**Background**

Builders of ion optics, detectors and electrostatic chucks must bring high voltage from shielded cables into ultra-high-vacuum chambers. They need a triple SHV coaxial feedthrough on a CF63 flange: three separate lines through one port, with cable jacks in air and bare pins in vacuum. Metal sputtered in the chamber can settle on the insulation.

**Goals**

- Each line carries 20 kV DC and 3 A with its plug fitted.
- Surface path from live metal to earth: at least 35 mm in vacuum, 45 mm in air.
- 45 to 55 ohms along the shielded length of the plugged line, except transitions under 10 mm.
- The plug's shield is earthed at least 15 mm of travel before the live contacts touch.
- Helium leak below 2 × 10⁻¹⁰ Pa m³/s, with 1 bar outside and 10⁻¹⁰ mbar inside.
- Bakes at 300 °C with only the cable plugs removed; survives −196 °C, changing by under 25 °C a minute.
- Takes a 100 N cable tug at any jack and a 20 N push on any vacuum pin.

**Constraints**

- Port: ISO 3669 CF63, 114 mm across, 17.5 mm thick, eight M8 bolts on 92.2 mm, copper gasket 82.35 × 63.7 × 2 mm.
- Plug, provisional until its maker's drawing arrives; lengths from the jack's mouth. PTFE nose 5.4 mm across, 61 mm long, on a 2.8 mm core; the socket in its end takes the last 5 mm of a 2.4 mm pin. Sprung shield 14 mm across, 0.5 mm wall, 26 mm long. Coupling ring for a 16 mm barrel with two 2.6 mm studs, 18.1 mm over both, 6 mm behind the mouth.
- Vacuum contacts push onto the last 9 mm of a 2.4 mm pin.
- At most 65 mm into the chamber and 55 mm behind the sealing face; under 1.6 kg.
- 200 a year. A premium product: reliability outweighs cost.
- The maker is a precision vacuum-hardware shop. Tooling stops at simple turned formers and fixtures, and there is no labour for matching parts one by one.

## Design

## What the port and the plug already decide

CF63 fixes the flange. Its steel alone is about 150 cm³ × 8 g/cm³ = 1.2 kg, which leaves 0.4 kg for three terminals. The plug fixes the jack's bore, the studs and the place of the live contact: 61 − 5 = 56 mm behind the mouth.

The mechanical loads are small:

- Air pressure inside the knife edge: 0.1 N/mm² × π/4 × 77.2² = 470 N, shared by eight bolts.
- Current: 3 A / (π/4 × 2.4²) = 0.66 A/mm² in the rod.
- Cable tug: 100 N at a mouth 28.5 mm behind the flange's air face gives 2.9 N·m.

Voltage and heat govern the design. Stainless, ceramic and sealing metal must stay gas-tight together from −196 to 300 °C.

## Where 61 mm of plug can go

| Question | Option | Result |
|---|---|---|
| Place of the plug's nose | Wholly behind the flange | Mouth at 61 + 17.5 = 78.5 mm; the limit is 55 |
| | **Through the flange, into the vacuum side** | Mouth at 46 mm |
| Carrier | One ceramic plate, about 55 mm across, with three pins | Steel shrinks about 0.4 mm more than the plate after brazing; one crack loses three lines |
| | **Three separate terminals** | Brazes of 13.2 mm or less; each terminal is tested before it meets the flange |
| Air-side insulation | PTFE liner | Good to about 260 °C, so it must come out for the bake |
| | **One ceramic from vacuum tip to jack** | Stays in |
| Ceramic to stainless | Direct braze on a 12.1 mm seat | Steel shrinks about 0.09 mm more than the ceramic, which cannot yield |
| | **Sealing-alloy sleeve between them** | The mismatch moves to a metal-to-metal joint |

The terminals stand on a 35 mm circle, 30.3 mm apart. That leaves 9.3 mm between the jacks' collars and 10.4 mm from each live cap to the line of the gasket's bore.

## Keeping 20 kV inside the ceramic

The insulator is 86 mm long. A 6 mm well takes the 5.4 mm nose and ends 1 mm beyond it. A funnel, 10 mm across, guides the nose in.

The wall is 3.05 mm at the braze seat and 2.65 mm along the shank. If the well's wall charges to full voltage, the shank sees 20 / 2.65 = 7.5 kV/mm on average and 20 / (3 × ln(5.65/3)) = 10.5 kV/mm at its bore.

The same diameters set the impedance. With PTFE at 2.1 and alumina at 9.5, the shank gives 60 × √(1.395 × 0.485) = 49 ohms, and the seat 51.

The shank is metallised and joined to the sleeve, so the air between them bears no voltage. The rod's passage is metallised and joined to the live cap. It starts 1.5 mm beyond the sleeve's mouth.

In vacuum, a smooth core stretched to the 65 mm limit would reach a 39 mm path, but sputtered metal could coat it in one unbroken film. Four ribs, 14 mm across, give 43 mm in less length and shade the core between them from metal arriving within about 30° of the axis. Steeper metal can reach it, so the buyer must say where the source stands.

## Joints that survive the cool-down

The gas barrier runs rod, cap, ceramic, sleeve, shell, flange. Silver-copper brazes close the first four joints and a weld closes the last. Rod, cap and sleeve are Kovar, which grows much like alumina, so the seats between these pieces and the ceramic have 0.1 mm of play on the diameter for filler.

The stainless shell outgrows the sleeve. Its socket is only 0.02 mm over the sleeve cold, before 3 µm of nickel on each face, and opens to about 0.09 mm at 780 °C. The plating leaves 0.008 mm for tolerances; limits that need no matching must be set before release. On cooling it shrinks onto the sleeve. A waist outside thins the socket to 0.49 mm over 3.7 mm of its 4.5 mm depth, so that the socket stretches and spares the sleeve. The last 0.8 mm lies in a solid web and stays stiff.

The shell's weld lip is 0.47 mm thick and 9.3 mm deep. Welding heat must travel down that thin wall to reach the braze.

The rod is fixed only in the cap, so it grows freely. All narrow gaps behind the seals open to air, and none traps gas on the vacuum side.

## Earth first, and cable pull kept in steel

The shield enters the barrel 26 mm before the plug is home. The contacts meet over the last 5 mm, so earth leads by 21 mm.

Axial pull goes through two studs, the barrel, the collar and its welds, mainly the three stitches. One stud taking all 100 N at mid-height, 0.68 mm from its seat, sees 68 N·mm / 0.785 mm³ = 86 MPa at its 2 mm root. A sideways tug bends the 16/14 mm barrel at the collar by 100 × 18.5 / 166 = 11 MPa. The welds at collar and lip share its 2.9 N·m.

## Pieces for 200 flanges a year

These numbers suit bar work and simple fixtures.

| Piece | No. | Material | Process | What it asks of the shape |
|---|---|---|---|---|
| Flange | 1 | 304 | Turned, then milled | Recess and knife edge cut in one chucking; through bores |
| Shell | 3 | 304L | Turned; stud seats milled; braze socket nickel-plated | Bores reached from both ends |
| Bayonet stud | 6 | 304L | Turned from rod | A shoulder sets its height |
| Sleeve | 3 | Kovar, nickel-plated | Turned from tube | Plain thin wall |
| Insulator | 3 | Alumina | Pressed isostatically on a mandrel, turned green, fired, ground, metallised | Only two seats ground; other fits loose enough for firing scatter |
| Cap | 3 | Kovar, nickel-plated | Turned and reamed | Flat braze face with a pilot |
| Conductor | 3 | Kovar, nickel-plated | Drawn wire, ends turned | One diameter throughout |

Filler, wire, tube and bar are bought. No finished component is. Gasket, bolts, plugs and push-on contacts belong to the installation.

## From furnace to flange

1. Press two studs into each shell and laser-weld them from inside, below the bore's surface.
2. Stack sleeve, insulator, cap and conductor into the shell from the vacuum end. A graphite peg in the barrel centres well and rod, and sets the rod's height.
3. Braze all four joints in one vacuum-furnace run, cool slowly and leak-test.
4. Slide each terminal, ribs first, through its 18.3 mm port from the air side until the collar seats.
5. Fuse the lip all round on the vacuum side. Stitch the collar in three places, leaving its gap open to air.
6. Leak-test, voltage-test, clean and bag.

## Check against the brief

| Target | Verdict |
|---|---|
| CF63 port | Met: 114 × 17.5 mm, eight 8.4 mm holes on 92.2 mm, 82.5 mm recess |
| 20 kV DC | Open: 10.5 kV/mm is at the low end of alumina's handbook 10 to 17; grade or wall to be settled, then tested |
| 3 A | Met: 3² × 0.0049 ohm = 0.04 W in each Kovar rod, a negligible heat |
| Vacuum path 35 mm | Met: about 43 mm |
| Air path 45 mm | Met: 53.9 mm along the axis alone |
| 45 to 55 ohms | Met by calculation: 49 to 51 from the funnel to the sleeve's vacuum end; the transition at the jack's mouth is 6.1 mm long |
| Earth leads by 15 mm | Met: 21 mm |
| Leak rate, 10⁻¹⁰ mbar | To be tested |
| −196 to 300 °C | Every material bears 300 °C and only the plugs come off; joints, and Kovar at −196 °C, to be cycle-tested at just under 25 °C a minute |
| 100 N tug | Met at the stud's root and the barrel's collar end: 86 and 11 MPa against 170 for annealed 304L; welds and the 0.85 mm wall round the stud to be worked out, then tested |
| 20 N on a pin | Met: 20 / (π × 2.4 × 4.3) = 0.6 MPa in the rod's braze, which bears over 100 in shear |
| 65 mm and 55 mm reach | Met: 55.6 and 46 mm |
| Under 1.6 kg | Met: 1.4 kg |
| Vacuum pin 9 mm free | Met: 10 mm, rounded tip included |
| Premium cost | Not costed |

The weak spots that remain:

- The plug's sizes are provisional. Barrel, studs and well must be checked against its drawing before release.
- The 0.3 mm of air round the nose takes 0.105/0.485 = 22 % of a voltage ramp. It breaks down near 2 kV, so it discharges from about 9 kV until the well's wall is charged. The rating is for DC and is not discharge-free. Whether the buyer's equipment bears that is still to be asked.
- The funnel and the outer chamfer thin the ceramic to 0.45 mm at its rim. The field there must be calculated before release, and the voltage test must cover this with a plug fitted.
- Each full thermal cycle works the shell's thin socket; its strain and fatigue life are yet to be worked out.
- A cracked terminal cannot be changed in the field. It must be bored out at the factory, or the flange replaced.

design.py (build123d, millimetres) builds the pieces and their assembly, and ends with product, the parts list, where each made piece names the folder of its shop programs.

FILE: design.py
"""Triple 20 kV SHV coaxial feedthrough on a CF63 flange."""
from math import radians, tan

from build123d import *


# Each piece's z runs toward the vacuum, the stud's away from the barrel. Levels (_Z) count from the sealing face.
TIP_Z = 55.6
MOUTH_Z = -46
BRAZE_PLAY = 0.1  # on the diameter, for silver-copper filler between pieces that grow alike

# Flange: CF63, ISO 3669
FLANGE_D, FLANGE_T = 114, 17.5
BOLTS, BOLT_D, BOLT_CIRCLE = 8, 8.4, 92.2
RECESS_D, FLOOR_Z = 82.5, -1.2
KNIFE_D, KNIFE_Z = 77.2, -0.65
KNIFE_FLANK, KNIFE_BACK = 20, 70  # degrees from the face
ROOT_R = 0.4  # the tool's nose, between flank and recess wall and below the gasket
ROOT_Z = KNIFE_Z - (RECESS_D - KNIFE_D) / 2 * tan(radians(KNIFE_FLANK))
FLOOR_D = KNIFE_D - 2 * (KNIFE_Z - FLOOR_Z) / tan(radians(KNIFE_BACK))
LEAK_W, LEAK_DEPTH, LEAK_ANGLE = 1, 0.5, 180 / BOLTS
RIM_GROOVE_DEPTH = 0.5  # a 90 degree vee
EDGE = 0.2
TERMINALS, TERMINAL_CIRCLE, PORT_D = 3, 35, 18.3

# Cable plug that the jacks take: the maker's own for 20 kV SHV, sold apart. Lengths count from the jack's mouth.
PLUG_NOSE_D, PLUG_NOSE_L = 5.4, 61  # insulating nose with the socket in its end
PLUG_SHIELD_D, PLUG_SHIELD_L = 14, 26  # sprung tube of 0.5 wall; it slides in the barrel, round the ceramic
PLUG_GRIP = 5  # socket on pin: the two are 21 apart when the shield makes or breaks
PLUG_ROOM = 1  # ahead of nose and shield when the bayonet is locked

# Conductor: takes a 0.094 inch push-on contact
PIN_D = 2.4
CONTACT_Z = MOUTH_Z + PLUG_NOSE_L - PLUG_GRIP  # air end, free in the insulator's well
PIN_L = TIP_Z - CONTACT_Z

# Cap
CAP_Z, CAP_D, CAP_T = 42.1, 7.8, 0.3
HUB_D, CAP_H = 4.2, 3.5
PILOT_D, PILOT_L = 3.5, 0.8  # centres it on the ceramic
CAP_BORE = PIN_D + BRAZE_PLAY

# Insulator: surface paths for 20 kV, over 40 in vacuum and 55 in air; a wall of 3 round the contact
CORE_D, NOSE_L = 10, 0.8
RIBS, RIB_D, RIB_W, RIB_PITCH, RIB_EDGE = 4, 14, 3, 6, 0.3
CORE_L = NOSE_L + RIBS * RIB_PITCH
SEAT_D = 12.1
SEAT_L = 7  # ends in a 45 degree cone that leads it into the sleeve and centres it there
SHANK_D, INSULATOR_L = 11.3, 86  # as fired; metallised, so that the air round it lies between earths
CONE_L = (SEAT_D - SHANK_D) / 2
WELL_D, WELL_R = PLUG_NOSE_D + 0.6, 1  # as fired, with play for size and camber
WELL_L = CONTACT_Z + PLUG_GRIP + PLUG_ROOM - (CAP_Z - INSULATOR_L)
FUNNEL_D, FUNNEL_L = 10, 4  # guides the plug's nose into the well
PASSAGE_D = 2.8  # guides the rod; metallised and joined to the cap, so that the air in it bears no voltage
POCKET_D, POCKET_L = PILOT_D + BRAZE_PLAY, 1.2  # takes the cap's pilot

# Sleeve
SLEEVE_D, SLEEVE_Z = 13.2, 14.5
SLEEVE_BORE, FOOT_Z = 11.8, -15.7
SLEEVE_L = SLEEVE_Z - FOOT_Z
LAP_D, LAP_L = SEAT_D + BRAZE_PLAY, SLEEVE_Z - (CAP_Z - CORE_L - SEAT_L) - BRAZE_PLAY / 2
LEDGE_L = (LAP_D - SLEEVE_BORE) / 2  # the ceramic's cone stands on it

# Shell: weld adapter and two-stud bayonet receptacle
NECK_D, NECK_L = PORT_D - 0.06, FLANGE_T + FLOOR_Z
LIP_BORE, LIP_DEPTH = 17.3, 9.3  # the thin lip keeps weld heat from the brazes
FILLER_D, FILLER_DEPTH = 14.6, 10  # holds a ring of 0.6 wire and leaves the fillet in view
SOCKET_D = SLEEVE_D + 0.02  # a line fit once plated; stainless outgrows Kovar to 0.05 a side at 780 C
SOCKET_DEPTH = FLOOR_Z - FOOT_Z
WAIST_D, WAIST_L = 14.2, 5.5  # leaves the socket a wall of 0.5, which gives as it shrinks onto the sleeve
THROAT_D = 12  # the sleeve's foot stands on its rim
COLLAR_D, COLLAR_L = 21, 10
BARREL_D, LEAD_IN = 16, 0.3
BARREL_BORE, BARREL_DEPTH = PLUG_SHIELD_D, PLUG_SHIELD_L + PLUG_ROOM
JACK_L = -MOUTH_Z - FLANGE_T

# Bayonet stud
STUD_D, STUD_H, STUD_BACK = 2.6, 1.2, 6
SPOT_D, SPOT_X = 3, BARREL_D / 2 - 0.15  # flat seat for its shoulder
STUD_HOLE = 2  # reamed
SPIGOT_D, SPIGOT_L, STUD_EDGE = STUD_HOLE + 0.02, 0.7, 0.1  # pressed in; its end and weld lie under the bore

UP = (Align.CENTER, Align.CENTER, Align.MIN)
DOWN = (Align.CENTER, Align.CENTER, Align.MAX)


def bolt_places():
    return PolarLocations(BOLT_CIRCLE / 2, BOLTS)


def terminal_places():
    return PolarLocations(TERMINAL_CIRCLE / 2, TERMINALS, LEAK_ANGLE)


def stud_places():
    """The two spot faces, from the jack's mouth."""
    return [Pos(0, 0, STUD_BACK) * Rot(0, side, 0) * Pos(0, 0, SPOT_X) for side in (90, -90)]


def rims(piece, diameter):
    """The round edges of one diameter, from the air side to the vacuum side."""
    circles = piece.edges().filter_by(GeomType.CIRCLE)
    return circles.filter_by(lambda edge: abs(2 * edge.radius - diameter) < 0.001).sort_by(Axis.Z)


def make_flange():
    """Origin: the sealing face."""
    with BuildPart() as flange:
        Cylinder(FLANGE_D / 2, FLANGE_T, align=DOWN)
        chamfer(rims(flange, FLANGE_D), EDGE)
        with BuildSketch(Plane.XZ) as section:  # gasket recess with the knife edge, and the rim groove
            Polygon((0, 0), (0, FLOOR_Z), (FLOOR_D / 2, FLOOR_Z), (KNIFE_D / 2, KNIFE_Z),
                    (RECESS_D / 2, ROOT_Z), (RECESS_D / 2, 0), align=None)
            fillet(section.vertices().sort_by(Axis.Y)[0], ROOT_R)
            with Locations((FLANGE_D / 2, -FLANGE_T / 2)):
                RegularPolygon(RIM_GROOVE_DEPTH, 4)
        revolve(axis=Axis.Z, mode=Mode.SUBTRACT)
        with bolt_places():
            Hole(BOLT_D / 2)
        chamfer(rims(flange, BOLT_D), EDGE)
        with terminal_places():
            Hole(PORT_D / 2)
        chamfer(rims(flange, PORT_D).group_by(Axis.Z)[0], LEAD_IN)
        with BuildSketch():  # two leak-check grooves in line
            Rectangle(FLANGE_D + LEAK_W, LEAK_W, rotation=LEAK_ANGLE)
        extrude(amount=-LEAK_DEPTH, mode=Mode.SUBTRACT)
    return flange.part


def make_shell():
    """Origin: the shoulder that bears on the flange's air face."""
    with BuildPart() as shell:
        Cylinder(COLLAR_D / 2, COLLAR_L, align=DOWN)
        Cylinder(BARREL_D / 2, JACK_L, align=DOWN)
        Cylinder(WAIST_D / 2, WAIST_L, align=UP)
        with Locations((0, 0, NECK_L)):
            Cylinder(NECK_D / 2, NECK_L - WAIST_L, align=DOWN)
            Hole(LIP_BORE / 2, LIP_DEPTH)
            Hole(FILLER_D / 2, FILLER_DEPTH)
            Hole(SOCKET_D / 2, SOCKET_DEPTH)
            Hole(THROAT_D / 2)
        with Locations((0, 0, -JACK_L)):
            Cylinder(BARREL_BORE / 2, BARREL_DEPTH, align=UP, mode=Mode.SUBTRACT)
        chamfer([*rims(shell, COLLAR_D), rims(shell, BARREL_D)[0], rims(shell, BARREL_BORE)[0]], LEAD_IN)
        with Locations([Pos(0, 0, -JACK_L) * place for place in stud_places()]):
            Cylinder(SPOT_D / 2, STUD_H, align=UP, mode=Mode.SUBTRACT)
            CounterSinkHole(STUD_HOLE / 2, STUD_HOLE / 2 + STUD_EDGE, counter_sink_angle=90)
    return shell.part


def make_stud():
    """Origin: the shoulder that stands on the barrel's spot face."""
    with BuildPart() as stud:
        Cylinder(STUD_D / 2, STUD_H, align=UP)
        Cylinder(SPIGOT_D / 2, SPIGOT_L, align=DOWN)
        chamfer(rims(stud, SPIGOT_D)[0], STUD_EDGE)
    return stud.part


def make_sleeve():
    """Origin: the mouth that takes the ceramic."""
    with BuildPart() as sleeve:
        Cylinder(SLEEVE_D / 2, SLEEVE_L, align=DOWN)
        CounterBoreHole(SLEEVE_BORE / 2, LAP_D / 2, LAP_L)
        with Locations((0, 0, -LAP_L)):
            Cone(SLEEVE_BORE / 2, LAP_D / 2, LEDGE_L, align=DOWN, mode=Mode.SUBTRACT)
        chamfer([rims(sleeve, SLEEVE_D)[0], rims(sleeve, LAP_D)[-1]], EDGE)  # lead-ins
    return sleeve.part


def make_insulator():
    """Origin: the tip face that carries the cap."""
    with BuildPart() as insulator:
        Cylinder(CORE_D / 2, CORE_L, align=DOWN)
        with Locations([(0, 0, -NOSE_L - rib * RIB_PITCH) for rib in range(RIBS)]):
            Cylinder(RIB_D / 2, RIB_W, align=DOWN)
        with Locations((0, 0, -CORE_L)):
            Cylinder(SEAT_D / 2, SEAT_L, align=DOWN)
            Cylinder(SHANK_D / 2, INSULATOR_L - CORE_L, align=DOWN)
        with Locations((0, 0, -CORE_L - SEAT_L)):
            Cone(SHANK_D / 2, SEAT_D / 2, CONE_L, align=DOWN)
        fillet(rims(insulator, CORE_D)[:2 * RIBS], RIB_EDGE)  # roots of the ribs
        chamfer([*rims(insulator, RIB_D), rims(insulator, SEAT_D)[-1]], RIB_EDGE)
        CounterBoreHole(PASSAGE_D / 2, POCKET_D / 2, POCKET_L)
        with Locations((0, 0, -INSULATOR_L)):
            Cylinder(WELL_D / 2, WELL_L, align=UP, mode=Mode.SUBTRACT)
            Cone(FUNNEL_D / 2, WELL_D / 2, FUNNEL_L, align=UP, mode=Mode.SUBTRACT)
        fillet(rims(insulator, WELL_D)[-1], WELL_R)
        chamfer([rims(insulator, SHANK_D)[0], rims(insulator, CORE_D)[-1]], EDGE)
        chamfer([rims(insulator, PASSAGE_D)[0], rims(insulator, POCKET_D)[-1]], EDGE)
    return insulator.part


def make_cap():
    """Origin: the face that is brazed to the ceramic."""
    with BuildPart() as cap:
        Cylinder(CAP_D / 2, CAP_T, align=UP)
        Cylinder(HUB_D / 2, CAP_H, align=UP)
        Cylinder(PILOT_D / 2, PILOT_L, align=DOWN)
        Hole(CAP_BORE / 2)
    return cap.part


def make_conductor():
    """Origin: the tip of the air end."""
    with BuildPart() as conductor:
        with BuildSketch(Plane.XZ):
            with Locations((0, PIN_L / 2)):
                SlotOverall(PIN_L, PIN_D, rotation=90)
            split(bisect_by=Plane.YZ)
        revolve(axis=Axis.Z)
    return conductor.part


if __name__ == "__main__":
    flange, shell, stud, sleeve = make_flange(), make_shell(), make_stud(), make_sleeve()
    insulator, cap, conductor = make_insulator(), make_cap(), make_conductor()

    face = Location((0, 0, FLANGE_D / 2), (90, 0, 0))
    ports = [face * place for place in terminal_places()]
    studs = [port * Pos(0, 0, MOUTH_Z) * place for port in ports for place in stud_places()]

    assembly = Compound(children=[
        face * flange,  # Flange-1
        *[port * Pos(0, 0, -FLANGE_T) * shell for port in ports],  # Shell
        *[place * stud for place in studs],  # Bayonet stud
        *[port * Pos(0, 0, SLEEVE_Z) * sleeve for port in ports],  # Sleeve
        *[port * Pos(0, 0, CAP_Z) * insulator for port in ports],  # Insulator
        *[port * Pos(0, 0, CAP_Z) * cap for port in ports],  # Cap
        *[port * Pos(0, 0, CONTACT_Z) * conductor for port in ports],  # Conductor
    ])

    VACUUM, AIR = [0, -1, 0], [0, 1, 0]
    LENGTH = TIP_Z - MOUTH_Z
    numbers = range(1, TERMINALS + 1)

    def terminal_joins(n):
        return [
            *[[f"Bayonet stud-{k}", f"Shell-{n}", "weld"] for k in (2 * n - 1, 2 * n)],  # laser, from inside the barrel
            # One run of the vacuum furnace; the Ag72 Cu28 filler and the metallising aren't drawn
            [f"Sleeve-{n}", f"Shell-{n}", "braze"],
            [f"Insulator-{n}", f"Sleeve-{n}", "braze"],
            [f"Cap-{n}", f"Insulator-{n}", "braze"],
            [f"Conductor-{n}", f"Cap-{n}", "braze"],  # a graphite peg in the barrel centres well and rod, and sets its height
            # Laser, no filler: all round the lip on the vacuum side; three stitches at the collar take the cable's pull
            [f"Shell-{n}", "Flange-1", "weld"],
        ]

    def terminal_steps(n):
        return [
            {"put": [f"Shell-{n}"]},
            *[{"put": [f"Bayonet stud-{k}"], "from": Plane(studs[k - 1]).z_dir, "travel": 5} for k in (2 * n - 1, 2 * n)],
            *[{"put": [f"{piece}-{n}"], "from": VACUUM, "travel": LENGTH} for piece in ("Sleeve", "Insulator", "Cap", "Conductor")],
        ]

    product = {
        "name": "Triple 20 kV SHV coaxial feedthrough, CF63",
        "yearly": 200,
        "pieces": {
            "Flange": {"folder": "flange", "material": "stainless steel 304", "finish": "stainless steel"},
            "Shell": {"folder": "shell", "material": "stainless steel 304L", "finish": "stainless steel"},
            "Bayonet stud": {"folder": "stud", "material": "stainless steel 304L", "finish": "stainless steel"},
            "Sleeve": {"folder": "sleeve", "material": "nickel alloy Kovar", "finish": "nickel"},
            "Insulator": {"folder": "insulator", "material": "ceramic Al2O3", "finish": "white ceramic"},
            "Cap": {"folder": "cap", "material": "nickel alloy Kovar", "finish": "nickel"},
            "Conductor": {"folder": "conductor", "material": "nickel alloy Kovar", "finish": "nickel"},
        },
        "bodies": {"feedthrough": ["Flange-1"]},
        "joins": [join for n in numbers for join in terminal_joins(n)],
        "order": [
            *[{"group": f"terminal {n}", "steps": terminal_steps(n)} for n in numbers],
            {"put": ["Flange-1"]},
            *[{"put": [f"@terminal {n}"], "from": AIR, "travel": LENGTH} for n in numbers],
        ],
        "stands": False,
        "mounted": ["Flange-1"],  # by the chamber's eight M8 bolts, over its copper gasket
        "part_of": "vacuum chamber",
        "spec": {
            "size": [FLANGE_D, LENGTH, FLANGE_D],
            "grams": 1400,
            "mates": [
                ["Flange-1", "CF63 flange", face.position, VACUUM],
                # 20 kV plugs differ by maker: the jacks follow the PLUG_ sizes, which are assumed, not a standard's
                *[[f"Shell-{n}", "SHV 20 kV jack", (port * Pos(0, 0, MOUTH_Z)).position, AIR] for n, port in zip(numbers, ports)],
                *[[f"Conductor-{n}", "push-on pin 2.4", (port * Pos(0, 0, TIP_Z)).position, VACUUM] for n, port in zip(numbers, ports)],
            ],
            "vacuum": ["Flange-1", *[f"{piece}-{n}" for piece in ("Shell", "Sleeve", "Insulator", "Cap", "Conductor") for n in numbers]],
            "mbar": 1e-10,
            "bar": 1,
            "bake_c": 300,
            "range_c": [-196, 300],
            "volts": 20000,  # DC, pin to shell
            "amps": 3,  # each pin
            "loads": [
                {"on": "Shell-1", "newtons": 100, "way": [0, 0, -1]},  # a tug on the cable
                {"on": "Bayonet stud-1", "newtons": 100, "way": AIR},  # the plug's spring and cable pull
                {"on": "Conductor-1", "newtons": 20, "way": AIR},  # a contact pushed onto the pin
            ],
        },
    }
